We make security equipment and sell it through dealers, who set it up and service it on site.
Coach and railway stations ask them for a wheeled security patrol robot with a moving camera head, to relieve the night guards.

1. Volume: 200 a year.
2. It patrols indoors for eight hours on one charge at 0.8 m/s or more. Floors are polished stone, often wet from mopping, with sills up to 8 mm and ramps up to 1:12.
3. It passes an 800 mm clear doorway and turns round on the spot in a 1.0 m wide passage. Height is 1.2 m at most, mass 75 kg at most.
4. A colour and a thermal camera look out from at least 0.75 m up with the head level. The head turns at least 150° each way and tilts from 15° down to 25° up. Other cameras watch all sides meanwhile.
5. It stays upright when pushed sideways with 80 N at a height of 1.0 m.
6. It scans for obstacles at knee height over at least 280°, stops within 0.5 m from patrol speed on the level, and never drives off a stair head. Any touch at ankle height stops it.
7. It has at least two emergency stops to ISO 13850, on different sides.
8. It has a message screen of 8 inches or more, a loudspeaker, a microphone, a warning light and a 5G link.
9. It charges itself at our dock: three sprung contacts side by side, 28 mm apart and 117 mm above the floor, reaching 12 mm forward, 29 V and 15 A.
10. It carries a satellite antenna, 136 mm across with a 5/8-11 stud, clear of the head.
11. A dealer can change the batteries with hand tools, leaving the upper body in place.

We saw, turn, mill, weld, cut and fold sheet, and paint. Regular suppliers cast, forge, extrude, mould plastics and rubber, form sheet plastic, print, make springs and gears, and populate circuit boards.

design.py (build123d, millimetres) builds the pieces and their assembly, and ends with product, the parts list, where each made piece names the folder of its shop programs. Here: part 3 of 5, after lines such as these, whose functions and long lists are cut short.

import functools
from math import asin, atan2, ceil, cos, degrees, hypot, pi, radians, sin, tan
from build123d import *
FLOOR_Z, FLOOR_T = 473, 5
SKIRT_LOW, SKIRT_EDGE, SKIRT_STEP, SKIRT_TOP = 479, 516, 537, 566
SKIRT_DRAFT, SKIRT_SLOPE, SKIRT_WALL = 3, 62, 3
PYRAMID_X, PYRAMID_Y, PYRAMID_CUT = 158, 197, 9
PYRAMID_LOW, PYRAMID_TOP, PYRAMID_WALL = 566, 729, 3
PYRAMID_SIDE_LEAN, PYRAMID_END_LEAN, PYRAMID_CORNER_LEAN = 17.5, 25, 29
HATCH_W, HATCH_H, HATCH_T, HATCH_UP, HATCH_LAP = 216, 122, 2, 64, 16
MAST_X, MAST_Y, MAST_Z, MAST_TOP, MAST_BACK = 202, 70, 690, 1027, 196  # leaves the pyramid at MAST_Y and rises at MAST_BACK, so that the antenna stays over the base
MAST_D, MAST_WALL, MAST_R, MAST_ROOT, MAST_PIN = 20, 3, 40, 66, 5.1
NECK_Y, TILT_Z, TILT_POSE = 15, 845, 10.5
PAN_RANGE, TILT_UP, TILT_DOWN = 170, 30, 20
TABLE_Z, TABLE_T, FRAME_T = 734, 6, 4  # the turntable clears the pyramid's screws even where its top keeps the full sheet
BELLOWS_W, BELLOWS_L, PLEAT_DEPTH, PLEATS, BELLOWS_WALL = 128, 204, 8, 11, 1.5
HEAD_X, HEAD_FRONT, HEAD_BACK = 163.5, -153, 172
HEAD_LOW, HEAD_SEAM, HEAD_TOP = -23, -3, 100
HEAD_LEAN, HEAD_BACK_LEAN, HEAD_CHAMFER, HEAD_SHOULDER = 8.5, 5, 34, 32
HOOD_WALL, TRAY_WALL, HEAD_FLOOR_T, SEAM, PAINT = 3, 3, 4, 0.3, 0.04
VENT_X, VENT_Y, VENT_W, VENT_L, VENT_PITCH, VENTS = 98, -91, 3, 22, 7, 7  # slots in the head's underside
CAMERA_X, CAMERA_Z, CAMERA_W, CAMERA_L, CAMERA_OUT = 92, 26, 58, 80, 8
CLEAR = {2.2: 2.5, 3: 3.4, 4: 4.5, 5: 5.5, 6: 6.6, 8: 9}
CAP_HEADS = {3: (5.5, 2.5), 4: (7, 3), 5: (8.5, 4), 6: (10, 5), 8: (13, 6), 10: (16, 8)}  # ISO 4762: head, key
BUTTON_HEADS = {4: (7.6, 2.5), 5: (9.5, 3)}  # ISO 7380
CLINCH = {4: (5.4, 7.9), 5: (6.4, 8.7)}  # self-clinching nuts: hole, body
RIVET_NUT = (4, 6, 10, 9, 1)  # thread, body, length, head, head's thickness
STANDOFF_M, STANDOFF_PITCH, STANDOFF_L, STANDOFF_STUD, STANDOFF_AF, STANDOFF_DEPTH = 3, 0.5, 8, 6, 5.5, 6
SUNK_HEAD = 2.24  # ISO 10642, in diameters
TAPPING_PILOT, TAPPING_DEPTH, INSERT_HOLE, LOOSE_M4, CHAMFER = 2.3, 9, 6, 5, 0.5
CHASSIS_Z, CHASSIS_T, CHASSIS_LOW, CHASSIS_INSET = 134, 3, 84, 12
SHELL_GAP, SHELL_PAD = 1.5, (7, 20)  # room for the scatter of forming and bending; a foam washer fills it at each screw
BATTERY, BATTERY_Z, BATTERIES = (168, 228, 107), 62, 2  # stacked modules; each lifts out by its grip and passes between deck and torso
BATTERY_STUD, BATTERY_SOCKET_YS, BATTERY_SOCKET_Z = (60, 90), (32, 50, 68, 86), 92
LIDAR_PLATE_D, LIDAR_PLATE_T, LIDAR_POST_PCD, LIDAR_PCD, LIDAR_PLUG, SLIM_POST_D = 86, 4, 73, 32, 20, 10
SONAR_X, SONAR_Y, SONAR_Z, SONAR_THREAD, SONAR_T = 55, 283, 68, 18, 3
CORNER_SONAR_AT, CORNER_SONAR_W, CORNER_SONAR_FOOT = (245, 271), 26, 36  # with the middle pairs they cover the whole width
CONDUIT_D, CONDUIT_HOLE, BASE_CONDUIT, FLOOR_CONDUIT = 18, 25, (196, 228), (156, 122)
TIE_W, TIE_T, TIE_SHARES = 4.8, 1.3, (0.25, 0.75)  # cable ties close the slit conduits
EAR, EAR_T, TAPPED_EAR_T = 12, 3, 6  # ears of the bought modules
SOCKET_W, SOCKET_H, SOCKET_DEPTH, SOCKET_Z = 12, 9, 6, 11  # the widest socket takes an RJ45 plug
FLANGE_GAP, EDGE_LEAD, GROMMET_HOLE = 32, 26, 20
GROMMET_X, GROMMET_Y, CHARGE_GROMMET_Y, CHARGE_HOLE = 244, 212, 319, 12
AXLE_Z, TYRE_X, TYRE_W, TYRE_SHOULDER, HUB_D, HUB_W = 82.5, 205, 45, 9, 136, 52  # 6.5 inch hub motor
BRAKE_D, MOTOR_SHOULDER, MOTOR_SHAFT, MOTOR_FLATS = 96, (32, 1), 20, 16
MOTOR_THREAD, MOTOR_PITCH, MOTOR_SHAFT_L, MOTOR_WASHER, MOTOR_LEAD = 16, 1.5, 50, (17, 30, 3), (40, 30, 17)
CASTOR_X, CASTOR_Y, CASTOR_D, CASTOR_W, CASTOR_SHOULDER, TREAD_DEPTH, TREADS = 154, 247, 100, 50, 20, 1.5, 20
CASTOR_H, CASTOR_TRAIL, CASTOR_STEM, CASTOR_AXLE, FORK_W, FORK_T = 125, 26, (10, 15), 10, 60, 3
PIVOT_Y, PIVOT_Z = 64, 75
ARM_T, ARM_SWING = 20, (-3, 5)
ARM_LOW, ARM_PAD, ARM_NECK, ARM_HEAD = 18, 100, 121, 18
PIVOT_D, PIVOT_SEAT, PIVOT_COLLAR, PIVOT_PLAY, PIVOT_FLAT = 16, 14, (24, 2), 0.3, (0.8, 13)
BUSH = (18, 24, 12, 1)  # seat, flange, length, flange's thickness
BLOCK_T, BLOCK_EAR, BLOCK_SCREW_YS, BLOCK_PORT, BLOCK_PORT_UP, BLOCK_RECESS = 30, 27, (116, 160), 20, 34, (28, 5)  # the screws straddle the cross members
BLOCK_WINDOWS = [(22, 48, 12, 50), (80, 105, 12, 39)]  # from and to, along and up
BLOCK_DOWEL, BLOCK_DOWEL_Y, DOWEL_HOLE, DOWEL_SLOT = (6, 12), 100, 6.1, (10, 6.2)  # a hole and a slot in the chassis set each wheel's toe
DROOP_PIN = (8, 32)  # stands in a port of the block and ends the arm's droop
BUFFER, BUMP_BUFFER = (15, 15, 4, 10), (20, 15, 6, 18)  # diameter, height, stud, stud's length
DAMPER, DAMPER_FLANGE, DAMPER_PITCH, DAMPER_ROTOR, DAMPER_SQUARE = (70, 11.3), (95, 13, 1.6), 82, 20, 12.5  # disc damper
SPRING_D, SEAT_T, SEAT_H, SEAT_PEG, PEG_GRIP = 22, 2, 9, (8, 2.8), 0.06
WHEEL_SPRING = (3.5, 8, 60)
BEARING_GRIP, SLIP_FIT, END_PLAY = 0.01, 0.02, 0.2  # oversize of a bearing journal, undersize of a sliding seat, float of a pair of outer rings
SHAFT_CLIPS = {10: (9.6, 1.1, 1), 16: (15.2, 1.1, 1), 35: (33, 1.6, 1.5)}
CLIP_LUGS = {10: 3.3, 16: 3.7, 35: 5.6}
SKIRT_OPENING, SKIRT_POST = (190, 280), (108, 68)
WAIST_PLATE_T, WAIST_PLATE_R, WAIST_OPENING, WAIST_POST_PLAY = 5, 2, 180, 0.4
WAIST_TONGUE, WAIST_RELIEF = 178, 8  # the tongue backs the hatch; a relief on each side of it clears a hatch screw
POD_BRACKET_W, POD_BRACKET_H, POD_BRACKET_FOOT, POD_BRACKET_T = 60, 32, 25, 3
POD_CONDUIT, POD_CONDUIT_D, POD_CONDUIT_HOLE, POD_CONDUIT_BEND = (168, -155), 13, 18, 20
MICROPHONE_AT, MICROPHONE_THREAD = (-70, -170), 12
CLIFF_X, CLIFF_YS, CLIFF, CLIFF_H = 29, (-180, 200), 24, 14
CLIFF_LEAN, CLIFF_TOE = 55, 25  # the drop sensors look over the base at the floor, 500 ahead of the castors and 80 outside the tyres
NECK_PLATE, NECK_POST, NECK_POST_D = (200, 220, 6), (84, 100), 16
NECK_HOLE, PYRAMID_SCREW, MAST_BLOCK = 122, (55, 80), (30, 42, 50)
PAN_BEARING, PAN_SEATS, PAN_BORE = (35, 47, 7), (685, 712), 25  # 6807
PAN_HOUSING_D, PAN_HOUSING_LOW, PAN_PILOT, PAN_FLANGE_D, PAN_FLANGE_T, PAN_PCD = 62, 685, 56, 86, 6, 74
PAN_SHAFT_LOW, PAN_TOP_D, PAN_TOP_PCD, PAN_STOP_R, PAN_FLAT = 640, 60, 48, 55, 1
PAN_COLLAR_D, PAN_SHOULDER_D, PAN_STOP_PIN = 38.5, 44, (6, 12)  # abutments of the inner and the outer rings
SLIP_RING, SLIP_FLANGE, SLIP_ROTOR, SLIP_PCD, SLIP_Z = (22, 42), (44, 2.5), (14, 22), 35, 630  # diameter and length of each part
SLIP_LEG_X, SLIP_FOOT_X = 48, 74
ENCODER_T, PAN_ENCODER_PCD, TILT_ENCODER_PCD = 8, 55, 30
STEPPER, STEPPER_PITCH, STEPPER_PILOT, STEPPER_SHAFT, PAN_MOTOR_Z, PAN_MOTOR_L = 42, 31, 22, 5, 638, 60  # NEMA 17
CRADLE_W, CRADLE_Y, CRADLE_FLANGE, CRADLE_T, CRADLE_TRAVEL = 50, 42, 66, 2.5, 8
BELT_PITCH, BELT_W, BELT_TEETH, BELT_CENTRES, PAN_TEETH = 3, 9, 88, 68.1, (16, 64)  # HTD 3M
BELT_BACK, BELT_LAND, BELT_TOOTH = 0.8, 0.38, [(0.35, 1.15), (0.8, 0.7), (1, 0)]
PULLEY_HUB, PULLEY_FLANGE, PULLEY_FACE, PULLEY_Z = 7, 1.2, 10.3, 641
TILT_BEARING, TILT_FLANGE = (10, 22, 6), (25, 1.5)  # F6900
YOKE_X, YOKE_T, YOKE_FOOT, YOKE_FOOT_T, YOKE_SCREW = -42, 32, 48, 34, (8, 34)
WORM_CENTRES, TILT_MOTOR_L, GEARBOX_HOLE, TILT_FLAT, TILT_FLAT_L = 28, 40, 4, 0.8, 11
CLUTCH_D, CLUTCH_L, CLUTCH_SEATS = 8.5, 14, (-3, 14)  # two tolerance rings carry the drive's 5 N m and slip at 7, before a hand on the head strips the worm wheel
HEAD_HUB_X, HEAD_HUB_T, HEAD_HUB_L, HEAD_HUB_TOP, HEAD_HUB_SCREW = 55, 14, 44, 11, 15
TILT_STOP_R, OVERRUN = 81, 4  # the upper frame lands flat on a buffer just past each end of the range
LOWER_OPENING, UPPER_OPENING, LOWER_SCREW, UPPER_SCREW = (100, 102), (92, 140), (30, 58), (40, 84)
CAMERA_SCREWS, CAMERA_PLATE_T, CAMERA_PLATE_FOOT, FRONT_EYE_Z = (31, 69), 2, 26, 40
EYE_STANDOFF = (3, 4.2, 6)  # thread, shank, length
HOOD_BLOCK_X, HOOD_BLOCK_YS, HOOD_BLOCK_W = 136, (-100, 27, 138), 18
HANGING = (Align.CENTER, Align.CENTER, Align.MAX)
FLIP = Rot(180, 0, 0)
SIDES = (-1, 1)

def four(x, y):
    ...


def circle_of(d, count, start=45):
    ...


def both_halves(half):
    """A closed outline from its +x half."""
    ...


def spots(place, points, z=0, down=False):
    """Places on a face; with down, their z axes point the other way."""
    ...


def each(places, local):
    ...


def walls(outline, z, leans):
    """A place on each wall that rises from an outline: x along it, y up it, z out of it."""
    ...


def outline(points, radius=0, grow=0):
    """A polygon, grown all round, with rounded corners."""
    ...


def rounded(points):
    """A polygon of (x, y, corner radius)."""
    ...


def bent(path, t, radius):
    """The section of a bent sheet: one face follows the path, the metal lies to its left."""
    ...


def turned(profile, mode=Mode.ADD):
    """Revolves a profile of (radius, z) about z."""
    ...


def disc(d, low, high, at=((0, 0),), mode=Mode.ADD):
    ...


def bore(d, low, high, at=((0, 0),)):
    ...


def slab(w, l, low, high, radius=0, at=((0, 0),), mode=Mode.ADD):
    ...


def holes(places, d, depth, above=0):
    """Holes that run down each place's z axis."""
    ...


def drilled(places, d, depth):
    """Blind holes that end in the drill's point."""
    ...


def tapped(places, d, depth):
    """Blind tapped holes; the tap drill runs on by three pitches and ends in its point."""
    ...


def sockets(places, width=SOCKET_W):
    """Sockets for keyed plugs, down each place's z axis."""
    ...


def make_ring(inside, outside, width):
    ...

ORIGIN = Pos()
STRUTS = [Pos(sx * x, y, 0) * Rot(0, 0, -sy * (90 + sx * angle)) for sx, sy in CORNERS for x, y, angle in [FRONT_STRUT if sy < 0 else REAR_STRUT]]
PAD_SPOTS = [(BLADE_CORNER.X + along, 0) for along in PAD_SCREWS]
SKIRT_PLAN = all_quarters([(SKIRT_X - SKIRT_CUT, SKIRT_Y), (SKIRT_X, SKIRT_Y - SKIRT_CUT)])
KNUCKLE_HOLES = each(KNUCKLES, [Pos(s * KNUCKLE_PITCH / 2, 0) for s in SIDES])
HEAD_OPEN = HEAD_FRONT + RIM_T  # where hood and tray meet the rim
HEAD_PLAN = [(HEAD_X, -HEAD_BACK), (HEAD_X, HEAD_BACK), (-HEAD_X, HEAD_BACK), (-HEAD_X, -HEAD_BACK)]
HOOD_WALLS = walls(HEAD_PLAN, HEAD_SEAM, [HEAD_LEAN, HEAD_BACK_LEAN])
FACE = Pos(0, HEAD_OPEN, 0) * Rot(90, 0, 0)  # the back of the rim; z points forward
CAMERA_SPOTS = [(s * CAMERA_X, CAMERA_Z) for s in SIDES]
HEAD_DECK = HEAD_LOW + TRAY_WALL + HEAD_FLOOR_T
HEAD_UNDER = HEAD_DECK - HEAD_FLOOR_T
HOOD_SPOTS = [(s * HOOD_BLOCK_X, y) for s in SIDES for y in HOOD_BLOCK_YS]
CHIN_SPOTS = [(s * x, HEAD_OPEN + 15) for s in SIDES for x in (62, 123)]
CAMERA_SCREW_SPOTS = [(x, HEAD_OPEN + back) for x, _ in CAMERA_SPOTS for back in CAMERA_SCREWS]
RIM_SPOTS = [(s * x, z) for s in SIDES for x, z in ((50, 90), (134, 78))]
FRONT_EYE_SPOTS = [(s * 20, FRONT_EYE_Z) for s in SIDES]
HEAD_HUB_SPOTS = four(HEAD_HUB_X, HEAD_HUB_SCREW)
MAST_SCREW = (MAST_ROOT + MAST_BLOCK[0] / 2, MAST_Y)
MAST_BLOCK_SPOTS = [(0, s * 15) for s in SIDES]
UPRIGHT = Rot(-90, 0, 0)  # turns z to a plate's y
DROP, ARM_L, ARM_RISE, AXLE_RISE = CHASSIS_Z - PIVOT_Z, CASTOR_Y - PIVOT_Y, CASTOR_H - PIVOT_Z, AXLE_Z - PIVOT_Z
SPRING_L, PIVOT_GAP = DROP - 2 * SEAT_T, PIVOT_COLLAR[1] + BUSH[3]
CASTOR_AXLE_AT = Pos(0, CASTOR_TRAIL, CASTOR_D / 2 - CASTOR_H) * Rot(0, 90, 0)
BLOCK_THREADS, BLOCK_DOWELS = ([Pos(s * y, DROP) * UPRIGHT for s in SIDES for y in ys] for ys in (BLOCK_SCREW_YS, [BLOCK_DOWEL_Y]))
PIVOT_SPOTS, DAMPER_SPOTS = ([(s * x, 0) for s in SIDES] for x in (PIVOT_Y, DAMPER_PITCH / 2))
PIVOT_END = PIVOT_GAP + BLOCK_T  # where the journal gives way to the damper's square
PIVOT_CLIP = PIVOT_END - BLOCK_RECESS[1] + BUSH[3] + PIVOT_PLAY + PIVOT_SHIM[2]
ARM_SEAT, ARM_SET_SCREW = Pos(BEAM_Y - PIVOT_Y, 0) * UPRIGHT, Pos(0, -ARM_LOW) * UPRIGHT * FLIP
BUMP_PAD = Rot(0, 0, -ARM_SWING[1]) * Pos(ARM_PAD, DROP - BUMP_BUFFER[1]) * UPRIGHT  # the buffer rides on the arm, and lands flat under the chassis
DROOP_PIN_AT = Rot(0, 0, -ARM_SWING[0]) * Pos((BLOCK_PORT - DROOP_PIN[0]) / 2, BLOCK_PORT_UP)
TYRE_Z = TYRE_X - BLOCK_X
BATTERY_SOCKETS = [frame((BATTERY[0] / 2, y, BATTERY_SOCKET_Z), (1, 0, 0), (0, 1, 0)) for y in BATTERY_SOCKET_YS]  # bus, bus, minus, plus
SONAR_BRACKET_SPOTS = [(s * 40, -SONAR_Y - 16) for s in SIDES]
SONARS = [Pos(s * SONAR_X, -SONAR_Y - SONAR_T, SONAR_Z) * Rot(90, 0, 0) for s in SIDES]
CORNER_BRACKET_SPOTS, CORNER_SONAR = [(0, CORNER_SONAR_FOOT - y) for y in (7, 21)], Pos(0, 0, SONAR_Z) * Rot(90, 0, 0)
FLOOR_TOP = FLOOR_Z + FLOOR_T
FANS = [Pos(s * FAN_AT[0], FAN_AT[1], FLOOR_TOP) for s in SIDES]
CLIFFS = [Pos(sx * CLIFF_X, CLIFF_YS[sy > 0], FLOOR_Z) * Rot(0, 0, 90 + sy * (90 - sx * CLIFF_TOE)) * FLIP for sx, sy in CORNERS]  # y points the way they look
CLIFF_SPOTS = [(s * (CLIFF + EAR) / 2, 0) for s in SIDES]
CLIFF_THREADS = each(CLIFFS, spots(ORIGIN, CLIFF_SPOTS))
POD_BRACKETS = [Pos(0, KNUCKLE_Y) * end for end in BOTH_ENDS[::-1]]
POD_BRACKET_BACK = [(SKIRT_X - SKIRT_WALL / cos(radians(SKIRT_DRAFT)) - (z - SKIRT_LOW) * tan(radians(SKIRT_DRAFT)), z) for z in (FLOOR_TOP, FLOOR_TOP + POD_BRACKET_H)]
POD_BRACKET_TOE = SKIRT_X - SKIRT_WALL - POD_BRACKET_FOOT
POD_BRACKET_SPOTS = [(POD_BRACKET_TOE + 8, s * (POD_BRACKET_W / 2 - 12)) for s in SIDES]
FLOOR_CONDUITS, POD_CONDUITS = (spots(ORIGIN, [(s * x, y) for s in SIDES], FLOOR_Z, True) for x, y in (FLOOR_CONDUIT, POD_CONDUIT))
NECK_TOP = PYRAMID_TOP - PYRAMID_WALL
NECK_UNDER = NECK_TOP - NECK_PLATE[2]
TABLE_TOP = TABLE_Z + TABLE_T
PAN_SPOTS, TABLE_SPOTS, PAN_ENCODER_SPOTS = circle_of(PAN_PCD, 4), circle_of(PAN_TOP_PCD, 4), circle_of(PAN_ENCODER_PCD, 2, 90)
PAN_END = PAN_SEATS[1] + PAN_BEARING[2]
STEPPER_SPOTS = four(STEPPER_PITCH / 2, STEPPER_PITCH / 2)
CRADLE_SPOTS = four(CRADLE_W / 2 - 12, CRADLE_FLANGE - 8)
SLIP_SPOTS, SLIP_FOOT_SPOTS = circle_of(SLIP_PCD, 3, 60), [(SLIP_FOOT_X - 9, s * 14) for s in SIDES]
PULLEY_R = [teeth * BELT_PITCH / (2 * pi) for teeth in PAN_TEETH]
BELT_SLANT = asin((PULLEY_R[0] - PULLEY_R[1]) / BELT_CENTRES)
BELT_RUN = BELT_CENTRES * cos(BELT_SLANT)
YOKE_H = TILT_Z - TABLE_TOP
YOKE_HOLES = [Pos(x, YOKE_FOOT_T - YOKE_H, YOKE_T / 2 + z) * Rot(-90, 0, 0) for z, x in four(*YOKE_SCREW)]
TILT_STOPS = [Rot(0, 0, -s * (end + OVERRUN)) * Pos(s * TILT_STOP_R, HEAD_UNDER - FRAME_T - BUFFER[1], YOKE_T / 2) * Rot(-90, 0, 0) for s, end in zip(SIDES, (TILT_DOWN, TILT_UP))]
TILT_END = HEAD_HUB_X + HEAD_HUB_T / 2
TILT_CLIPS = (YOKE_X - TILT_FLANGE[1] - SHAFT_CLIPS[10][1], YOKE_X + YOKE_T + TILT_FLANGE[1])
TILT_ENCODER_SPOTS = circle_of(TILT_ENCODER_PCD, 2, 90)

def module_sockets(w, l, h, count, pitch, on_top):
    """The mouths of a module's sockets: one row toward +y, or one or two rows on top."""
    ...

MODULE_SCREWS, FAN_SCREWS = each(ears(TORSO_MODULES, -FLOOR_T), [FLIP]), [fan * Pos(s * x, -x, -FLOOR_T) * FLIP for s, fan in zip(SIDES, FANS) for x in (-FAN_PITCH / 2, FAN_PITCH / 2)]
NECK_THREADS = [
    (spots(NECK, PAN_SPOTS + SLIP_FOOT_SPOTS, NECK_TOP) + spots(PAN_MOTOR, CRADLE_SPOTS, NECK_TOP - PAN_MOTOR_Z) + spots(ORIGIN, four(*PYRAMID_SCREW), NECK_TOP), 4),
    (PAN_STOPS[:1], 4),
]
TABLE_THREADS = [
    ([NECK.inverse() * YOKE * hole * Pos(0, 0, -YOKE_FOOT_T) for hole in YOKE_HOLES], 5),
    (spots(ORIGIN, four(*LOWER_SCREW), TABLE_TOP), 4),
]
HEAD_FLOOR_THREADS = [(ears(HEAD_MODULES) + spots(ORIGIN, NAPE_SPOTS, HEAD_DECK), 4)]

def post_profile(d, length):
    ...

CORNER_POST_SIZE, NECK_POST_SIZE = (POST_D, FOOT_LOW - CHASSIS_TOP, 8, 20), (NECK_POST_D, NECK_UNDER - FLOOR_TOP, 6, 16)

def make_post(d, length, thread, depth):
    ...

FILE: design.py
def make_sonar_bracket():
    with BuildPart() as bracket:
        extrude(Plane.YZ * bent([(-SONAR_Y, SONAR_Z - 16), (-SONAR_Y, CHASSIS_Z), (-SONAR_Y - 26, CHASSIS_Z)], SONAR_T, SONAR_T), SONAR_X + 20, both=True)
        bore(GROMMET_HOLE + 10, CHASSIS_Z - SONAR_T, CHASSIS_Z, [(0, -CHARGE_GROMMET_Y)])
        bore(5, CHASSIS_Z - SONAR_T, CHASSIS_Z, SONAR_BRACKET_SPOTS)
        holes(SONARS, SONAR_THREAD + 0.5, SONAR_T)
    return bracket.part


def make_corner_sonar_bracket():
    with BuildPart() as bracket:
        extrude(Plane.YZ * bent([(CORNER_SONAR_FOOT, CHASSIS_Z), (0, CHASSIS_Z), (0, SONAR_Z - CORNER_SONAR_W / 2)], SONAR_T, SONAR_T), CORNER_SONAR_W / 2, both=True)
        fillet(bracket.edges().filter_by(Axis.Y).group_by(Axis.Z)[0], CORNER_SONAR_W / 2 - 1)
        bore(LOOSE_M4, CHASSIS_Z - SONAR_T, CHASSIS_Z, CORNER_BRACKET_SPOTS)
        holes([CORNER_SONAR], SONAR_THREAD + 0.5, SONAR_T)
    return bracket.part


# ---- Suspension and wheels
def lead_in(d, z, at=(0, 0), down=False):
    """Chamfers the mouth of a bore."""
    with Locations(*spots(ORIGIN, [at], z, down)):
        Cone(d / 2, d / 2 + CHAMFER, CHAMFER, align=HANGING, mode=Mode.SUBTRACT)


def seats(bores, t):
    """Bores through a plate that lies about z = 0, with a lead-in on both faces, so that one piece serves both hands."""
    for d, centre in bores:
        bore(d, -t, t, [centre])
        for s in SIDES:
            lead_in(d, s * t / 2, centre, s < 0)


def block_outline():
    knee, end = BLOCK_SCREW_YS[0] - 2, BLOCK_SCREW_YS[1] + 9
    half = [(PIVOT_Y + 12, -ARM_LOW, 20), (knee, -8, 8), (knee, DROP - BLOCK_EAR, 12), (end, DROP - BLOCK_EAR, 4), (end, DROP, 1)]
    return rounded([*half, *[(-x, y, r) for x, y, r in reversed(half)]])


def block_openings():
    """The slot that takes the flats of the motor's shaft from below, and the windows that lighten the block."""
    slot = outline(both_halves([(MOTOR_FLATS / 2 + 0.1, y) for y in (-ARM_LOW - 6, AXLE_RISE + MOTOR_SHAFT / 2)]), 4.5)
    return [slot, *(outline([(s * a, low), (s * b, low), (s * b, high), (s * a, high)], 6) for s in SIDES for a, b, low, high in BLOCK_WINDOWS)]


BLOCK_TAPS, DAMPER_TAP = (BLOCK_THREADS, 8, 19), (6, 13)
BLOCK_PORTS, DAMPER_HOLES = [(x, BLOCK_PORT_UP) for x, _ in PIVOT_SPOTS], [(x + u, 0) for x, _ in PIVOT_SPOTS for u, _ in DAMPER_SPOTS]
DOWEL_SEAT = (BLOCK_DOWEL[0] - SLIP_FIT, BLOCK_DOWEL[1] - CHASSIS_T)


def make_pivot_block():
    """Carries one side's hub motor and both its castor arms, from cross member to cross member."""
    inner = BLOCK_T / 2
    with BuildPart() as block:
        extrude(block_outline(), inner, both=True)
        extrude([opening.face() for opening in block_openings()], inner, both=True, mode=Mode.SUBTRACT)
        bore(BLOCK_PORT, -inner, inner, BLOCK_PORTS)
        bore(BUSH[0], -inner, inner, PIVOT_SPOTS)
        bore(BLOCK_RECESS[0], inner - BLOCK_RECESS[1], inner, PIVOT_SPOTS)
        for spot in PIVOT_SPOTS:
            lead_in(BUSH[0], inner - BLOCK_RECESS[1], spot)
            lead_in(BUSH[0], -inner, spot, True)
        tapped(spots(ORIGIN, DAMPER_HOLES, inner), *DAMPER_TAP)
        tapped(*BLOCK_TAPS)
        drilled(BLOCK_DOWELS, *DOWEL_SEAT)
    return block.part


def arm_outline():
    """A horn for the droop pin, a bed for the spring, a pad for the buffer, and a neck that arches over the castor's sweep."""
    pad = tuple((BUMP_PAD * Pos(-BUMP_BUFFER[0] / 2 - 1, 0)).position)[:2]
    horn, top, tip, throat = BLOCK_PORT_UP + 10, ARM_RISE + ARM_HEAD, ARM_L + 12, ARM_NECK + ARM_HEAD
    return rounded([
        (-15, -ARM_LOW, 10), (-7, horn, 8), (12, horn, 8), (22, 0, 10), (pad[0], 0, 5.5), (*pad, 1), (ARM_NECK, pad[1] - (ARM_NECK - pad[0]) * tan(radians(ARM_SWING[1])), 5.5),
        (ARM_NECK + 8, top, 14), (tip, top, 3), (tip, ARM_RISE, 1), (throat + 3, ARM_RISE, 5.5), (throat, 30, 4), (ARM_PAD + 11, 18, 36), (ARM_PAD, -ARM_LOW, 6),
    ])


ARM_BORES = [(PIVOT_SEAT, (0, 0)), (DROOP_PIN[0] - SLIP_FIT, tuple(DROOP_PIN_AT.position)[:2])]
BUFFER_TAP, BUMP_TAP = ((stud, length + 1.5) for _, _, stud, length in (BUFFER, BUMP_BUFFER))
ARM_THREADS = [([Pos(ARM_L, ARM_RISE + ARM_HEAD) * UPRIGHT], CASTOR_STEM[0], ARM_HEAD), ([ARM_SET_SCREW], 5, ARM_LOW - PIVOT_SEAT / 2 + 1)]
PEG_SEAT = (SEAT_PEG[0], SEAT_PEG[1] + 0.2)


def make_swing_arm():
    with BuildPart() as arm:
        extrude(arm_outline(), ARM_T / 2, both=True)
        seats(ARM_BORES, ARM_T)
        tapped([BUMP_PAD], *BUMP_TAP)
        drilled([ARM_SEAT], *PEG_SEAT)
        for thread in ARM_THREADS:
            holes(*thread)
    return arm.part

SEAT_SPIGOT, PEG_R = SPRING_D / 2 - WHEEL_SPRING[0] - 0.2, (SEAT_PEG[0] + PEG_GRIP) / 2
SEAT_PROFILE = [(SEAT_SPIGOT - 1, SEAT_H), (SEAT_SPIGOT, SEAT_T), (SPRING_D / 2, SEAT_T)]


def make_spring_seat():
    with BuildPart() as seat:
        turned([(0, SEAT_H), *SEAT_PROFILE, (SPRING_D / 2, 0), (PEG_R, 0), (PEG_R, -SEAT_PEG[1]), (0, -SEAT_PEG[1])])
    return seat.part


def make_spring():
    return make_ring(SPRING_D - 2 * WHEEL_SPRING[0], SPRING_D, SPRING_L)


def stepped(steps, chamfers=CHAMFER, inside=False):
    """A turned outline through (diameter, z from, z to); each step starts with a chamfer, but inside a bore only the first does."""
    points = []
    for d, a, b in steps:
        c = chamfers if not inside or not points else 0
        points += [(d / 2 + (c if inside else -c), a)] * bool(c) + [(d / 2, a + (c if b > a else -c)), (d / 2, b)]
    return points


PIVOT_SEAT_SIDE = stepped([(PIVOT_SEAT - SLIP_FIT, 1 - ARM_T, 0)]) + [(PIVOT_COLLAR[0] / 2, 0)]
PIVOT_L, PIVOT_SQUARE = PIVOT_END + 11, DAMPER_SQUARE - 0.06
PIVOT_JOURNAL = stepped([(PIVOT_D - SLIP_FIT, PIVOT_L, PIVOT_COLLAR[1])]) + [(PIVOT_COLLAR[0] / 2, PIVOT_COLLAR[1])]
PIVOT_TAP = (8, 18)


def make_pivot_pin():
    """Its screw draws the collar tight on the arm; the journal runs in two bushes, and the square turns the damper."""
    with BuildPart() as pin:
        turned([(0, 1 - ARM_T), *PIVOT_SEAT_SIDE, *PIVOT_JOURNAL[::-1], (0, PIVOT_L)])
        shaft_groove(PIVOT_D, PIVOT_CLIP)
        with BuildSketch(Plane.XY.offset(PIVOT_END)):
            Circle(PIVOT_D)
            Rectangle(PIVOT_SQUARE, PIVOT_SQUARE, mode=Mode.SUBTRACT)
        extrude(amount=PIVOT_L - PIVOT_END, mode=Mode.SUBTRACT)
        slab(2 * PIVOT_FLAT[0], PIVOT_SEAT, 1 - ARM_T, 1 - ARM_T + PIVOT_FLAT[1], 0, [(PIVOT_SEAT / 2, 0)], Mode.SUBTRACT)  # flat for the arm's set screw
        tapped([Pos(0, 0, 1 - ARM_T) * FLIP], *PIVOT_TAP)
    return pin.part


def shaft_groove(d, low):
    groove, width, _ = SHAFT_CLIPS[d]
    add(Pos(0, 0, low) * make_ring(groove, d + 1, width), mode=Mode.SUBTRACT)


def journal(d, tip, start, end):
    """A shaft that slides from its tip to start, and is a bearing's press seat from there to end."""
    way = 1 if end > tip else -1
    return stepped([(d - SLIP_FIT, tip, start - way)]) + [((d + BEARING_GRIP) / 2, z) for z in (start, end)]


def make_wheel_motor():
    """The hub motor's shaft and brake; z = 0 is the shoulder that its nut draws against the block."""
    with BuildPart() as motor:
        disc(MOTOR_SHAFT, 2 - BLOCK_T, 0)
        slab(MOTOR_SHAFT, MOTOR_FLATS, -BLOCK_T, 0, mode=Mode.INTERSECT)
        turned([(0, -MOTOR_SHAFT_L), *stepped([(MOTOR_THREAD, -MOTOR_SHAFT_L, -BLOCK_T)]), *stepped([(MOTOR_THREAD - 2, -BLOCK_T, 0)], 0), (0, 0)])
        disc(MOTOR_SHOULDER[0], 0, TYRE_Z)
        disc(BRAKE_D, MOTOR_SHOULDER[1], TYRE_Z - HUB_W / 2 - 1)
        with Locations(Pos(MOTOR_LEAD) * Rot(0, 90, 0)):
            Cylinder(8, 16, align=HANGING)  # gland of its three leads
    return motor.part


def make_wheel_hub():
    """The hub motor's rotor."""
    with BuildPart() as hub:
        disc(HUB_D, -HUB_W / 2, HUB_W / 2)
        chamfer(hub.edges().filter_by(GeomType.CIRCLE), 3)
        bore(MOTOR_SHOULDER[0] + 0.1, -HUB_W / 2, 0.1)
    return hub.part


def make_tyre():
    with BuildPart() as tyre:
        revolve(Plane.XZ * rounded([(HUB_D / 2, -TYRE_W / 2, 0), (AXLE_Z, -TYRE_W / 2, TYRE_SHOULDER), (AXLE_Z, TYRE_W / 2, TYRE_SHOULDER), (HUB_D / 2, TYRE_W / 2, 0)]), Axis.Z)
    return tyre.part


def make_castor_stem():
    """The stem with its hexagon and the two races of the swivel; z = 0 bears on the arm."""
    with BuildPart() as stem:
        turned([(0, -20), (18, -20), (18, -17), (6, -17), (6, -9), (26, -9), (24, -5), (0, -5)])
        hexagon(17, -5, 0)
        disc(CASTOR_STEM[0], 0, CASTOR_STEM[1])
    return stem.part


def make_castor_fork():
    _, trail, low = CASTOR_AXLE_AT.position
    with BuildPart() as fork:
        extrude(Plane.YZ * rounded([(-18, -12, 0), (18, -12, 0), (trail + 15, low - 12, 10), (trail - 8, low - 12, 10)]), FORK_W / 2, both=True)
        slab(FORK_W - 2 * FORK_T, CASTOR_D, -CASTOR_H, -16.9, mode=Mode.SUBTRACT)
        disc(FORK_W - 4, -16.9, -9.1)
        bore(12.1, -17, -9)
        with Locations(CASTOR_AXLE_AT):
            Cylinder(CASTOR_AXLE / 2, FORK_W + 4)
    return fork.part


def make_castor_wheel():
    def section(inset):
        r, w, hole = CASTOR_D / 2 - inset, CASTOR_W / 2, CASTOR_AXLE / 2 + 0.05
        return Plane.XZ * rounded([(hole, -w, 0), (r, -w, CASTOR_SHOULDER), (r, w, CASTOR_SHOULDER), (hole, w, 0)])

    hub = FORK_W - 2 * FORK_T - 0.4
    with BuildPart() as groove:
        with Locations(*[Rot(0, 0, s * 90 / TREADS) * Pos(CASTOR_D / 2, 0, s * (CASTOR_W / 4 - 2)) * Rot(s * 35, 0, 0) for s in SIDES]):
            Box(CASTOR_SHOULDER + 6, 2.5, CASTOR_W / 2)
        revolve(Rot(0, 0, 180) * section(TREAD_DEPTH), Axis.Z, mode=Mode.SUBTRACT)
    with BuildPart() as wheel:
        revolve(section(0), Axis.Z)
        add(Pos(0, 0, -hub / 2) * make_ring(CASTOR_AXLE + 0.1, 2 * CASTOR_AXLE, hub))
        with PolarLocations(0, TREADS, 180 / TREADS):
            add(groove.part, mode=Mode.SUBTRACT)
    return wheel.part


# ---- Inside the torso
def make_torso_floor():
    with BuildPart() as floor:
        extrude(Pos(0, 0, FLOOR_Z) * outline(SKIRT_PLAN, 6, -1), FLOOR_T)  # its edge catches the skirt when someone leans on that
        with BuildSketch(*FANS):
            for k in range(-2, 3):
                with Locations((0, 11 * k)):
                    SlotOverall(54 - 6 * k * k, 6.5)
        extrude(amount=-FLOOR_T, mode=Mode.SUBTRACT)
        holes(each(STRUTS, spots(ORIGIN, PAD_SPOTS, FLOOR_TOP)) + each(POD_BRACKETS, spots(ORIGIN, POD_BRACKET_SPOTS, FLOOR_TOP)), CLEAR[6], FLOOR_T)  # M5 with room to set
        bore(LOOSE_M4, FLOOR_Z, FLOOR_TOP, four(*SKIRT_POST))
        bore(CLEAR[6], FLOOR_Z, FLOOR_TOP, four(*NECK_POST))
        bore(MICROPHONE_THREAD + 0.5, FLOOR_Z, FLOOR_TOP, [MICROPHONE_AT])
        for places, d in [(MODULE_SCREWS, LOOSE_M4), (FAN_SCREWS, CLEAR[5]), (FLOOR_CONDUITS, CONDUIT_HOLE), (POD_CONDUITS, POD_CONDUIT_HOLE), (CLIFFS, CLIFF - 8), (CLIFF_THREADS, 4)]:
            holes(places, d, FLOOR_T)
    return floor.part


SKIRT_POST_SIZE = (SLIM_POST_D, SKIRT_TOP - SKIRT_WALL - FLOOR_TOP, 4, 10)


def make_skirt_post():
    return make_post(*SKIRT_POST_SIZE)


def make_waist_plate():
    """Shuts the pyramid's foot and backs its walls and the hatch under the stop buttons; its notches locate it on the neck posts."""
    x, y, tip = (half - (WAIST_PLATE_T * sin(radians(lean)) + wall) / cos(radians(lean)) - SHELL_GAP for half, lean, wall in (
        (PYRAMID_X, PYRAMID_SIDE_LEAN, PYRAMID_WALL), (PYRAMID_Y, PYRAMID_END_LEAN, PYRAMID_WALL), (PYRAMID_Y, PYRAMID_END_LEAN, 0)))
    side = [(x - PYRAMID_CUT, -y), (x, PYRAMID_CUT - y), (x, y - PYRAMID_CUT), (x - PYRAMID_CUT, y)]
    tail = [(HATCH_W / 2, y), (HATCH_W / 2, y - WAIST_RELIEF), (WAIST_TONGUE / 2, y - WAIST_RELIEF), (WAIST_TONGUE / 2, tip)]
    with BuildPart() as plate:
        extrude(outline(both_halves(side + tail), WAIST_PLATE_R), WAIST_PLATE_T)
        slab(WAIST_OPENING, SKIRT_OPENING[1], 0, WAIST_PLATE_T, 10, mode=Mode.SUBTRACT)
        bore(NECK_POST_D + 2 * WAIST_POST_PLAY, 0, WAIST_PLATE_T, four(*NECK_POST))
        bore(LOOSE_M4, 0, WAIST_PLATE_T, four(*SKIRT_POST))
    return plate.part


def make_pod_bracket():
    """Backs the skirt behind a pod and takes a push on the pod down to the floor."""
    with BuildPart() as bracket:
        extrude(Plane.XZ * bent([(POD_BRACKET_TOE, FLOOR_TOP), *POD_BRACKET_BACK], POD_BRACKET_T, POD_BRACKET_T), POD_BRACKET_W / 2, both=True)
        bore(CLINCH[5][0], FLOOR_TOP, FLOOR_TOP + POD_BRACKET_T, POD_BRACKET_SPOTS)
        holes(each([POD_BRACKETS[1].inverse()], KNUCKLE_HOLES[2:]), CLEAR[5], SKIRT_WALL + POD_BRACKET_T + 1)
    return bracket.part


def make_neck_post():
    return make_post(*NECK_POST_SIZE)


NECK_SINKS = [(four(*NECK_POST), 6), ([(MAST_SCREW[0], MAST_Y + y) for _, y in MAST_BLOCK_SPOTS], 5)]


def make_neck_plate():
    with BuildPart() as plate:
        slab(*NECK_PLATE[:2], NECK_UNDER, NECK_TOP, 10)
        bore(PAN_PILOT, NECK_UNDER, NECK_TOP, [(0, NECK_Y)])
        bore(10, NECK_UNDER, NECK_TOP, [MAST_SCREW])
        for points, d in NECK_SINKS:
            with Locations(*spots(ORIGIN, points, NECK_TOP)):
                CounterSinkHole(CLEAR[d] / 2, SUNK_HEAD * d / 2, counter_sink_angle=90)  # ISO 10642
        for places, d in NECK_THREADS:
            holes(places, d, NECK_PLATE[2])
    return plate.part


def mast_block_outline():
    top = NECK_UNDER - MAST_Z
    return rounded([(x, y, 1 if y == top else 12) for x, y in both_halves([(MAST_BLOCK[1] / 2, top - MAST_BLOCK[2]), (MAST_BLOCK[1] / 2, top)])])


MAST_BLOCK_TOP = Pos(0, NECK_UNDER - MAST_Z) * Rot(-90, 0, 90)
MAST_BLOCK_UNDER = spots(MAST_BLOCK_TOP, [(0, 0), (9, 0)], -MAST_BLOCK[2], True)  # the cross screw, and a set screw that takes up the mast's play
MAST_SEAT, MAST_BLOCK_TAPS = MAST_D + 0.2, (spots(MAST_BLOCK_TOP, MAST_BLOCK_SPOTS), 5, 12)


def make_mast_block():
    with BuildPart() as block:
        extrude(mast_block_outline(), MAST_BLOCK[0] / 2, both=True)
        bore(MAST_SEAT, -MAST_BLOCK[0], MAST_BLOCK[0])
        lead_in(MAST_SEAT, MAST_BLOCK[0] / 2)
        holes([MAST_BLOCK_TOP], CLEAR[5], NECK_UNDER - MAST_Z)
        holes(MAST_BLOCK_UNDER, 5, MAST_D)
        tapped(*MAST_BLOCK_TAPS)
    return block.part


# ---- Pan axis
PAN_HOUSING_TOP = NECK_TOP - 1
PAN_PILOT_SIDE = stepped([(PAN_PILOT - 0.3, PAN_HOUSING_TOP, NECK_UNDER), (PAN_FLANGE_D, NECK_UNDER, NECK_UNDER - PAN_FLANGE_T)])
PAN_LOWER_SIDE = stepped([(PAN_HOUSING_D, PAN_HOUSING_LOW, NECK_UNDER - PAN_FLANGE_T)])
PAN_SHOULDER_LOW = PAN_SEATS[0] + PAN_BEARING[2] + END_PLAY
PAN_INSIDE = stepped([(PAN_BEARING[1], PAN_HOUSING_TOP, PAN_SEATS[1]), (PAN_SHOULDER_D, PAN_SEATS[1], PAN_SHOULDER_LOW)], inside=True)
PAN_LOWER_SEAT = stepped([(PAN_BEARING[1], PAN_HOUSING_LOW, PAN_SHOULDER_LOW)], inside=True)
PAN_ENCODER_TAPS = (spots(ORIGIN, PAN_ENCODER_SPOTS, PAN_HOUSING_LOW, True), 3, 9)
PAN_SPACER = (PAN_BEARING[0] + 0.1, PAN_COLLAR_D, PAN_SEATS[1] - PAN_SEATS[0] - PAN_BEARING[2])  # between the inner rings


def make_pan_housing():
    """A bearing goes in from each end, against the shoulder between them; the shaft's circlip lies free under it."""
    with BuildPart() as housing:
        turned(PAN_PILOT_SIDE + PAN_LOWER_SIDE[::-1] + PAN_LOWER_SEAT + PAN_INSIDE[::-1])
        bore(CLEAR[4], PAN_SEATS[1], NECK_UNDER, PAN_SPOTS)
        tapped(*PAN_ENCODER_TAPS)
    return housing.part


def make_pan_spacer():
    return make_ring(*PAN_SPACER)


PAN_SHAFT_TOP = TABLE_TOP - 2
PAN_FLANGE_LOW = TABLE_Z - PAN_FLANGE_T  # 2 clear of the neck plate
PAN_JOURNAL = journal(PAN_BEARING[0], PAN_SHAFT_LOW, PAN_SEATS[1], PAN_END) + stepped([(PAN_COLLAR_D, PAN_END, PAN_FLANGE_LOW), (PAN_TOP_D, PAN_FLANGE_LOW, TABLE_Z)])
PAN_SPIGOT = stepped([(PAN_BEARING[0] - 0.3, PAN_SHAFT_TOP, TABLE_Z)])


def make_pan_shaft():
    with BuildPart() as shaft:
        turned([(PAN_BORE / 2, PAN_SHAFT_LOW), *PAN_JOURNAL, *PAN_SPIGOT[::-1], (PAN_BORE / 2, PAN_SHAFT_TOP)])
        shaft_groove(PAN_BEARING[0], PAN_SEATS[0] - SHAFT_CLIPS[PAN_BEARING[0]][1])
        slab(2 * PAN_FLAT, 20, PAN_SHAFT_LOW, PULLEY_Z + PULLEY_HUB, 0, [(PAN_BEARING[0] / 2, 0)], Mode.SUBTRACT)  # flat for the pulley's set screw
        bore(4, PAN_FLANGE_LOW, TABLE_Z, TABLE_SPOTS)
        lead_in(PAN_BORE, PAN_SHAFT_TOP)
        lead_in(PAN_BORE, PAN_SHAFT_LOW, down=True)
    return shaft.part


def make_motor_cradle():
    """Hangs the pan motor under the neck plate; the slots in its flanges, reached from below, tension the belt."""
    top = NECK_UNDER - PAN_MOTOR_Z
    with BuildPart() as cradle:
        extrude(Plane.YZ * bent(both_halves([(CRADLE_FLANGE, top), (CRADLE_Y, top), (CRADLE_Y, CRADLE_T)]), CRADLE_T, CRADLE_T), CRADLE_W / 2, both=True)
        bore(STEPPER_PILOT + 0.4, 0, CRADLE_T)
        bore(CLEAR[3], 0, CRADLE_T, STEPPER_SPOTS)
        with BuildSketch(Plane.XY.offset(top)), Locations(*CRADLE_SPOTS):
            SlotCenterToCenter(CRADLE_TRAVEL, CLEAR[4])
        extrude(amount=-CRADLE_T, mode=Mode.SUBTRACT)
    return cradle.part


def make_slip_ring_bracket():
    with BuildPart() as bracket:
        extrude(Plane.XZ * bent([(SLIP_FOOT_X, NECK_UNDER), (SLIP_LEG_X, NECK_UNDER), (SLIP_LEG_X, SLIP_Z), (-SLIP_FLANGE[0] / 2 - 2, SLIP_Z)], CRADLE_T, CRADLE_T), SLIP_FLANGE[0] / 2, both=True)
        bore(SLIP_RING[0] + 0.4, SLIP_Z - CRADLE_T, SLIP_Z)
        bore(3, SLIP_Z - CRADLE_T, SLIP_Z, SLIP_SPOTS)
        bore(LOOSE_M4, NECK_UNDER - CRADLE_T, NECK_UNDER, SLIP_FOOT_SPOTS)
    return bracket.part


def make_slip_ring():
    with BuildPart() as stator:
        disc(SLIP_RING[0], -SLIP_RING[1], 0)
        disc(SLIP_FLANGE[0], 0, SLIP_FLANGE[1])
        bore(SLIP_ROTOR[0] + 0.1, -SLIP_RING[1] / 2, SLIP_FLANGE[1])
        bore(CLEAR[3], 0, SLIP_FLANGE[1], SLIP_SPOTS)
    return stator.part


def make_slip_ring_rotor():
    with BuildPart() as rotor:
        disc(SLIP_ROTOR[0], 0.1 - SLIP_RING[1] / 2, SLIP_ROTOR[1])
    return rotor.part


def make_stepper(length):
    with BuildPart() as motor:
        Box(STEPPER, STEPPER, length, align=HANGING)
        chamfer(motor.edges().filter_by(Axis.Z), 4)
    return motor.part


def make_pan_motor():
    with BuildPart() as motor:
        add(make_stepper(PAN_MOTOR_L))
        disc(STEPPER_PILOT, 0, 2)
        bore(STEPPER_SHAFT + 0.06, -20, 2)
        bore(3, -4.5, 0, STEPPER_SPOTS)
    return motor.part


def make_pan_motor_shaft():
    with BuildPart() as shaft:
        disc(STEPPER_SHAFT, -19.9, 24)
        slab(1, STEPPER_SHAFT, 3, 24, 0, [(STEPPER_SHAFT / 2, 0)], Mode.SUBTRACT)
    return shaft.part


def make_pulley(teeth, shaft, hub, screw, phase=0):
    r = teeth * BELT_PITCH / (2 * pi) - BELT_LAND
    low, high = PULLEY_HUB + PULLEY_FLANGE, PULLEY_HUB + PULLEY_FLANGE + PULLEY_FACE
    with BuildPart() as pulley:
        with BuildSketch(Plane.XY.offset(low)):
            Circle(r)
            with PolarLocations(r, teeth, phase):
                SlotOverall(2.6, 2, mode=Mode.SUBTRACT)
        extrude(amount=PULLEY_FACE)
        disc(hub, 0, PULLEY_HUB)
        disc(2 * r + 4, PULLEY_HUB, low)
        disc(2 * r + 4, high, high + PULLEY_FLANGE)
        bore(shaft + 0.02, 0, high + PULLEY_FLANGE)
        holes([Pos(hub, 0, PULLEY_HUB / 2) * Rot(0, 90, 0)], screw, hub)
    return pulley.part


def belt_point(s, h):
    """The point s along the belt, clockwise from the top of the small pulley, and h outside the pitch line."""
    a = BELT_SLANT
    for r, x, start, end_r in ((PULLEY_R[0], 0, pi / 2 - a, PULLEY_R[1]), (PULLEY_R[1], BELT_CENTRES, a - pi / 2, PULLEY_R[0])):
        if s < BELT_RUN:
            return x + (r + h) * cos(start) + s * sin(start), (r + h) * sin(start) - s * cos(start)
        s -= BELT_RUN
        if x or s < end_r * (pi - 2 * a):
            return BELT_CENTRES - x + (end_r + h) * cos(start - s / end_r), (end_r + h) * sin(start - s / end_r)
        s -= end_r * (pi - 2 * a)


def make_pan_belt():
    tooth = [(-u, depth) for u, depth in BELT_TOOTH[::-1]] + BELT_TOOTH
    wrap = PULLEY_R[1] * (pi - 2 * BELT_SLANT)
    a, b, c, d = (belt_point(s, BELT_BACK) for s in (0, BELT_RUN, BELT_RUN + wrap, 2 * BELT_RUN + wrap))
    inside = outline([belt_point((k + 0.5) * BELT_PITCH + u, -BELT_LAND - depth) for k in range(BELT_TEETH) for u, depth in tooth])
    with BuildPart() as belt:
        with BuildSketch():
            with BuildLine():
                Line(a, b)
                ThreePointArc(b, (BELT_CENTRES + PULLEY_R[1] + BELT_BACK, 0), c)
                Line(c, d)
                ThreePointArc(d, (-PULLEY_R[0] - BELT_BACK, 0), a)
            make_face()
            add(inside, mode=Mode.SUBTRACT)
        extrude(amount=BELT_W / 2, both=True)
    return belt.part


def neck_blank(low, high):
    slab(BELLOWS_W, BELLOWS_L, low, high, 4)


def make_turntable():
    with BuildPart() as table:
        neck_blank(TABLE_Z, TABLE_TOP)
        bore(PAN_BEARING[0], TABLE_Z, TABLE_TOP)
        bore(CLEAR[4], TABLE_Z, TABLE_TOP, TABLE_SPOTS)
        bore(PAN_STOP_PIN[0] - SLIP_FIT, TABLE_Z, TABLE_TOP, [(0, -PAN_STOP_R)])
        for places, d in TABLE_THREADS:
            holes(places, d, TABLE_T)
    return table.part


def make_lower_frame():
    with BuildPart() as plate:
        neck_blank(0, FRAME_T)
        slab(*LOWER_OPENING, 0, FRAME_T, 4, mode=Mode.SUBTRACT)
        bore(5, 0, FRAME_T, four(*LOWER_SCREW))
    return plate.part


def make_upper_frame():
    with BuildPart() as plate:
        neck_blank(0, FRAME_T)
        slab(*UPPER_OPENING, 0, FRAME_T, 4, mode=Mode.SUBTRACT)
        bore(4, 0, FRAME_T, four(*UPPER_SCREW) + HEAD_HUB_SPOTS)
    return plate.part


# ---- Tilt axis
def yoke_outline():
    """A column on two shoulders, which slope away to seat the tilt buffers."""
    shoulder = YOKE_FOOT_T - YOKE_H
    (front_out, front_in), (rear_in, rear_out) = ([tuple((stop * Pos(s * (BUFFER[0] / 2 + 1.5), 0)).position)[:2] for s in SIDES] for stop in TILT_STOPS)
    rear_edge = rear_in[0] + (rear_in[1] - shoulder) / tan(radians(TILT_UP + OVERRUN))
    symmetric = lambda half: [*half, *[(-x, y, r) for x, y, r in reversed(half)]]
    return rounded([
        *symmetric([(-YOKE_FOOT, -YOKE_H, 1), (-26, -YOKE_H, 1), (-18, 10 - YOKE_H, 8)]), (*rear_out, 1), (rear_edge, shoulder, 1),
        *symmetric([(STEPPER / 2, shoulder, 8), (STEPPER / 2, 25, 5)]), (5 - YOKE_FOOT, shoulder, 8), (*front_in, 1), (*front_out, 1),
    ])


YOKE_SEAT = TILT_BEARING[1] - 0.02  # N7
YOKE_TAP = (TILT_STOPS, *BUFFER_TAP)
YOKE_PORT = (24, (0, -62))  # cable way and lightening


def make_yoke():
    with BuildPart() as yoke:
        extrude(yoke_outline(), YOKE_T)
        bore(YOKE_SEAT, 0, YOKE_T)
        lead_in(YOKE_SEAT, YOKE_T)
        lead_in(YOKE_SEAT, 0, down=True)
        bore(YOKE_PORT[0], 0, YOKE_T, [YOKE_PORT[1]])
        bore(GEARBOX_HOLE, 0, YOKE_T, STEPPER_SPOTS)
        holes(YOKE_HOLES, CLEAR[5], YOKE_FOOT_T)
        tapped(*YOKE_TAP)
    return yoke.part


def make_tilt_shaft():
    d = TILT_BEARING[0]
    with BuildPart() as shaft:
        turned([(r, z - TILT_END) for r, z in post_profile(d, 2 * TILT_END)])
        for z in TILT_CLIPS:
            shaft_groove(d, z)
        add([Pos(0, 0, z) * make_ring(CLUTCH_D, d + 1, CLUTCH_L) for z in CLUTCH_SEATS], mode=Mode.SUBTRACT)
        for low in (-TILT_END, TILT_END - TILT_FLAT_L):
            slab(2 * TILT_FLAT, d, low, low + TILT_FLAT_L, 0, [(d / 2, 0)], Mode.SUBTRACT)
    return shaft.part


def make_tilt_gearbox():
    """The worm gearbox; z = 0 lies on the yoke, and the motor hangs under the worm."""
    with BuildPart() as case:
        slab(STEPPER + WORM_CENTRES, STEPPER + 4, 0, STEPPER, 3, [(-WORM_CENTRES / 2, 0)])
        bore(TILT_FLANGE[0] + 0.1, 0, 4)  # registers on the bearing's flange
        bore(20, 0, STEPPER)
        bore(3, 0, 10, STEPPER_SPOTS)
        bore(3, STEPPER - 10, STEPPER, TILT_ENCODER_SPOTS)
    return case.part


def make_tilt_gearbox_output():
    with BuildPart() as output:
        disc(19.9, 4, STEPPER - 0.5)
        bore(TILT_BEARING[0] + 0.03, 0, STEPPER)
    return output.part


def make_tolerance_ring():
    with BuildPart() as ring:
        add(make_ring(CLUTCH_D - 0.04, TILT_BEARING[0] + 0.07, CLUTCH_L - 0.2))
        slab(CLUTCH_D, 1, 0, CLUTCH_L, 0, [(CLUTCH_D / 2, 0)], Mode.SUBTRACT)
    return ring.part


def make_encoder(inside, outside, screws):
    with BuildPart() as encoder:
        add(make_ring(inside, outside, ENCODER_T))
        bore(CLEAR[3], 0, ENCODER_T, screws)
    return encoder.part


def head_hub_outline():
    return outline(both_halves([(HEAD_HUB_L / 2, HEAD_DECK), (HEAD_HUB_L / 2, HEAD_HUB_TOP)]), 1.5)


HEAD_HUB_BORE = TILT_BEARING[0] + 0.03  # slides on the ground shaft
HEAD_HUB_FACE = Pos(0, HEAD_HUB_TOP) * Rot(-90, 0, 0)
HEAD_HUB_HOLES = spots(HEAD_HUB_FACE, [(s * HEAD_HUB_SCREW, 0) for s in SIDES])


def make_head_hub():
    with BuildPart() as hub:
        extrude(head_hub_outline(), HEAD_HUB_T / 2, both=True)
        bore(HEAD_HUB_BORE, -HEAD_HUB_T, HEAD_HUB_T)
        for s in SIDES:
            lead_in(HEAD_HUB_BORE, s * HEAD_HUB_T / 2, down=s < 0)
        holes(HEAD_HUB_HOLES, CLEAR[4], HEAD_HUB_TOP - HEAD_DECK)
        holes([HEAD_HUB_FACE], 5, HEAD_HUB_TOP)
    return hub.part


# ---- Inside the head
def make_head_floor():
    with BuildPart() as floor:
        extrude(Pos(0, 0, HEAD_UNDER) * outline(both_halves([(HEAD_X - 18, HEAD_OPEN + 1), (HEAD_X - 18, HEAD_BACK - 19)]), 6), HEAD_FLOOR_T)
        slab(*UPPER_OPENING, HEAD_UNDER, HEAD_DECK, 4, mode=Mode.SUBTRACT)
        slab(2 * TILT_END + 4, TILT_BEARING[0] + 4, HEAD_UNDER, HEAD_DECK, 2, mode=Mode.SUBTRACT)  # passes over the tilt shaft
        slab(VENTS * VENT_PITCH, VENT_L, HEAD_UNDER, HEAD_DECK, 2, [(s * VENT_X, VENT_Y) for s in SIDES], Mode.SUBTRACT)
        bore(5, HEAD_UNDER, HEAD_DECK, four(*UPPER_SCREW) + HEAD_HUB_SPOTS + HOOD_SPOTS + CHIN_SPOTS + CAMERA_SCREW_SPOTS)
        for places, d in HEAD_FLOOR_THREADS:
            holes(places, d, HEAD_FLOOR_T)
    return floor.part


def make_camera_plate():
    top = HEAD_TOP - HOOD_WALL - 1
    with BuildPart() as plate:
        extrude(Plane.YZ * bent([(HEAD_OPEN, top), (HEAD_OPEN, HEAD_DECK), (HEAD_OPEN + CAMERA_PLATE_FOOT, HEAD_DECK)], CAMERA_PLATE_T, CAMERA_PLATE_T), HEAD_X - 18, both=True)
        fillet(plate.edges().filter_by(Axis.Y).group_by(Axis.Z)[-1], HEAD_SHOULDER - 6)
        with BuildSketch(FACE):
            with Locations(*CAMERA_SPOTS):
                RectangleRounded(CAMERA_W + 2, CAMERA_W + 2, 8)
            with Locations((0, FRONT_EYE_Z)):
                Circle(9)
        extrude(amount=-CAMERA_PLATE_T, mode=Mode.SUBTRACT)
        holes(spots(FACE, RIM_SPOTS), 3.6, CAMERA_PLATE_T)
        holes(spots(FACE, FRONT_EYE_SPOTS), EYE_STANDOFF[1], CAMERA_PLATE_T)
        bore(CLINCH[4][0], HEAD_DECK, HEAD_DECK + CAMERA_PLATE_T, CHIN_SPOTS)
    return plate.part


def make_hood_block():
    """Bonded inside the hood, with a heat-set insert for a screw from below."""
    to_block = Pos(-HOOD_BLOCK_X, 0, 0)
    with BuildPart() as block:
        slab(50, HOOD_BLOCK_W, HEAD_DECK, HEAD_SEAM + 20, 3, [(16, 0)])
        split(bisect_by=Plane(to_block * HOOD_WALLS[0]).offset(-HOOD_WALL - 0.05), keep=Keep.BOTTOM)
        split(bisect_by=Plane(to_block * walls(HEAD_PLAN, HEAD_SEAM, [-HEAD_CHAMFER])[0]).offset(-TRAY_WALL - 1.5), keep=Keep.BOTTOM)
        bore(5, HEAD_DECK, HEAD_DECK + 10)
    return block.part


def make_front_camera():
    with BuildPart() as camera:
        slab(50, 32, 0, 4, 3)
        slab(30, 30, 0, 20, 2)
        disc(14, 0.3 - EYE_STANDOFF[2], 0)
        bore(CLEAR[3], 0, 4, [(x, 0) for x, _ in FRONT_EYE_SPOTS])
    return camera.part


# ---- Standard parts and bought units
def hexagon(across_flats, low, high, mode=Mode.ADD):
    extrude(Pos(0, 0, low) * outline(circle_of(across_flats / cos(pi / 6), 6, 0)), high - low, dir=(0, 0, 1), mode=mode)

@functools.cache
def make_screw(standard, d, length):
    r, tip = d / 2, min(0.12 * d, 0.6)
    shank = [(0, -length), (r - tip, -length), (r, tip - length)]
    if standard == "ISO4762":
        (head, key), top = CAP_HEADS[d], d
        profile = [(r, 0), (head / 2, 0), (head / 2, 0.9 * d), (0.45 * head, d)]
    elif standard == "ISO7380":
        (head, key), top = BUTTON_HEADS[d], 0.55 * d
        profile = [(r, 0), (head / 2, 0), (head / 2, 0.15 * top), (0.45 * head, 0.4 * top), (0.22 * head, top)]
    elif standard == "ISO10642":
        key, top, profile = d - 2, 0, [(r, -0.62 * d), (SUNK_HEAD * d / 2, 0)]
    elif standard == "ISO4026":
        key, top, profile = r, 0, [(r, 0)]
    else:  # pan-head tapping screw
        key, top, profile = 0.7 * d, 0.83 * d, [(r, 0), (0.95 * d, 0), (0.95 * d, 0.48 * d), (0.63 * d, 0.83 * d)]
        shank = [(0, -length), (0.1 * d, -length), (r, 0.8 * d - length)]
    with BuildPart() as screw:
        turned([*shank, *profile, (0, top)])
        hexagon(key, top - 0.55 * (top or 0.8 * d), top, Mode.SUBTRACT)
    return screw.part


def make_dowel(d, length):
    with BuildPart() as dowel:
        turned(post_profile(d, length))
    return dowel.part


def make_nut(d, across_flats, height):
    with BuildPart() as nut:
        hexagon(across_flats, 0, height)
        bore(d, 0, height)
    return nut.part


def make_flanged(inside, outside, length, flange, flange_t):
    """A bush or insert whose flange stands on z = 0."""
    with BuildPart() as bush:
        disc(outside, -length, 0)
        disc(flange, 0, flange_t)
        bore(inside, -length, flange_t)
    return bush.part


def make_rivet_nut():
    with BuildPart() as nut:
        add(make_flanged(*RIVET_NUT))
        bore(4.7, -5.5, RIVET_NUT[4])
    return nut.part


def make_insert(thread, length):
    with BuildPart() as insert:
        disc(thread + 1, -length, 0)
        bore(thread, -length, 0)
    return insert.part


def make_board_standoff():
    up, down = (Align.CENTER, Align.CENTER, Align.MIN), (Align.CENTER, Align.CENTER, Align.MAX)
    with BuildPart() as standoff:
        Cylinder(0.59 * STANDOFF_AF, STANDOFF_L, align=up)
        chamfer(standoff.edges().filter_by(GeomType.CIRCLE), 0.08 * STANDOFF_AF)  # turned ends, which cut the hexagon's corners
        with BuildSketch():
            RegularPolygon(STANDOFF_AF / 2, 6, major_radius=False, rotation=30)
        extrude(amount=STANDOFF_L, mode=Mode.INTERSECT)
        with Locations((0, 0, STANDOFF_L)):
            Cylinder(STANDOFF_M / 2, STANDOFF_DEPTH, align=down, mode=Mode.SUBTRACT)  # female thread, at its major diameter
        Cylinder(STANDOFF_M / 2 - 0.65 * STANDOFF_PITCH, 1.5 * STANDOFF_PITCH, align=down)  # undercut
        with Locations((0, 0, -1.5 * STANDOFF_PITCH)):
            Cylinder(STANDOFF_M / 2, STANDOFF_STUD - 1.5 * STANDOFF_PITCH, align=down)  # stud
        chamfer(standoff.edges().group_by(Axis.Z)[0], 0.6 * STANDOFF_PITCH)
    return standoff.part


def make_buffer(d, height, stud, stud_length):
    with BuildPart() as buffer:
        disc(d, 0, height)
        disc(stud, -stud_length, 0)
    return buffer.part


def make_damper():
    with BuildPart() as damper:
        slab(*DAMPER_FLANGE[:2], 0, DAMPER_FLANGE[2], 6)
        disc(DAMPER[0], 0, DAMPER[1])
        bore(DAMPER_ROTOR + 0.1, 0, DAMPER[1])
        bore(CLEAR[6], 0, DAMPER_FLANGE[2], DAMPER_SPOTS)
    return damper.part


def make_damper_rotor():
    with BuildPart() as rotor:
        disc(DAMPER_ROTOR, 0.5, DAMPER[1])
        slab(DAMPER_SQUARE, DAMPER_SQUARE, 0, DAMPER[1], mode=Mode.SUBTRACT)
    return rotor.part


def race(size):
    return size[0] + 0.32 * (size[1] - size[0])


def make_inner_ring(size):
    return make_ring(size[0], race(size), size[2])


def make_outer_ring(size):
    return make_ring(race(size) + 0.5, size[1], size[2])


def make_circlip(seat):
    groove, _, t = SHAFT_CLIPS[seat]
    with BuildPart() as clip:
        add(make_ring(groove, groove + 2 * CLIP_LUGS[seat], t))
        slab(seat, 0.2 * seat + 1.6 * CLIP_LUGS[seat], 0, t, 0, [(seat / 2, 0)], Mode.INTERSECT)  # the lugs for the pliers
        add(make_ring(groove, 1.07 * seat + 2.4, t))
        slab(seat, 0.2 * seat, 0, t, 0, [(seat / 2, 0)], Mode.SUBTRACT)
    return clip.part


def make_module(w, l, h, count, pitch, on_top, tapped_ears):
    """A cased electronic module with two ears; where its sockets are at the side, it has ribs on top."""
    with BuildPart() as module:
        slab(w, l, 0, h, 3)
        slab(w + 2 * EAR, 22, 0, TAPPED_EAR_T if tapped_ears else EAR_T, 3)
        if not on_top:
            slab(3, l, h - 3, h, 0, [(x, 0) for x in range(10 - w // 2, w // 2 - 6, 8)], Mode.SUBTRACT)
        sockets(module_sockets(w, l, h, count, pitch, on_top), min(SOCKET_W, pitch - 3))
        bore(4 if tapped_ears else CLEAR[4], 0, TAPPED_EAR_T, [(s * (w + EAR) / 2, 0) for s in SIDES])
    return module.part


def make_battery():
    """A module with a sunk grip; its studs stand in the dimples of the one above."""
    w, l, h = BATTERY
    with BuildPart() as battery:
        slab(w, l, 0, h, 8)
        slab(70, 100, h - 26, h, 6, mode=Mode.SUBTRACT)
        slab(18, 100, h - 7, h)
        disc(20, h, h + 4, four(*BATTERY_STUD))
        bore(20.4, 0, 4.5, four(*BATTERY_STUD))
        sockets(BATTERY_SOCKETS)
    return battery.part


def make_drop_sensor():
    """A wedge with two lenses in its slanted face; it plugs in through the torso's floor."""
    face = Pos(0, CLIFF / 2 - 5, CLIFF_H / 2 + 1) * Rot(-CLIFF_LEAN, 0, 0)
    with BuildPart() as sensor:
        slab(CLIFF, CLIFF, 0, CLIFF_H, 2)
        split(bisect_by=Plane(face), keep=Keep.BOTTOM)
        holes(spots(face, [(s * CLIFF / 5, 0) for s in SIDES]), 7, 0.5)
        slab(CLIFF + 2 * EAR, EAR, 0, EAR_T, 3)
        bore(CLEAR[4], 0, EAR_T, CLIFF_SPOTS)
        sockets([FLIP])
    return sensor.part


def make_cable_tie():
    with BuildPart() as tie:
        disc(CONDUIT_D + 2 * TIE_T, -TIE_W / 2, TIE_W / 2)
        slab(7, 8, -4, 4, 1, [(CONDUIT_D / 2 + 3.5, 0)])
        bore(CONDUIT_D, -TIE_W, TIE_W)
    return tie.part


def make_block(w, l, h):
    with BuildPart() as block:
        slab(w, l, 0, h, 1)
    return block.part
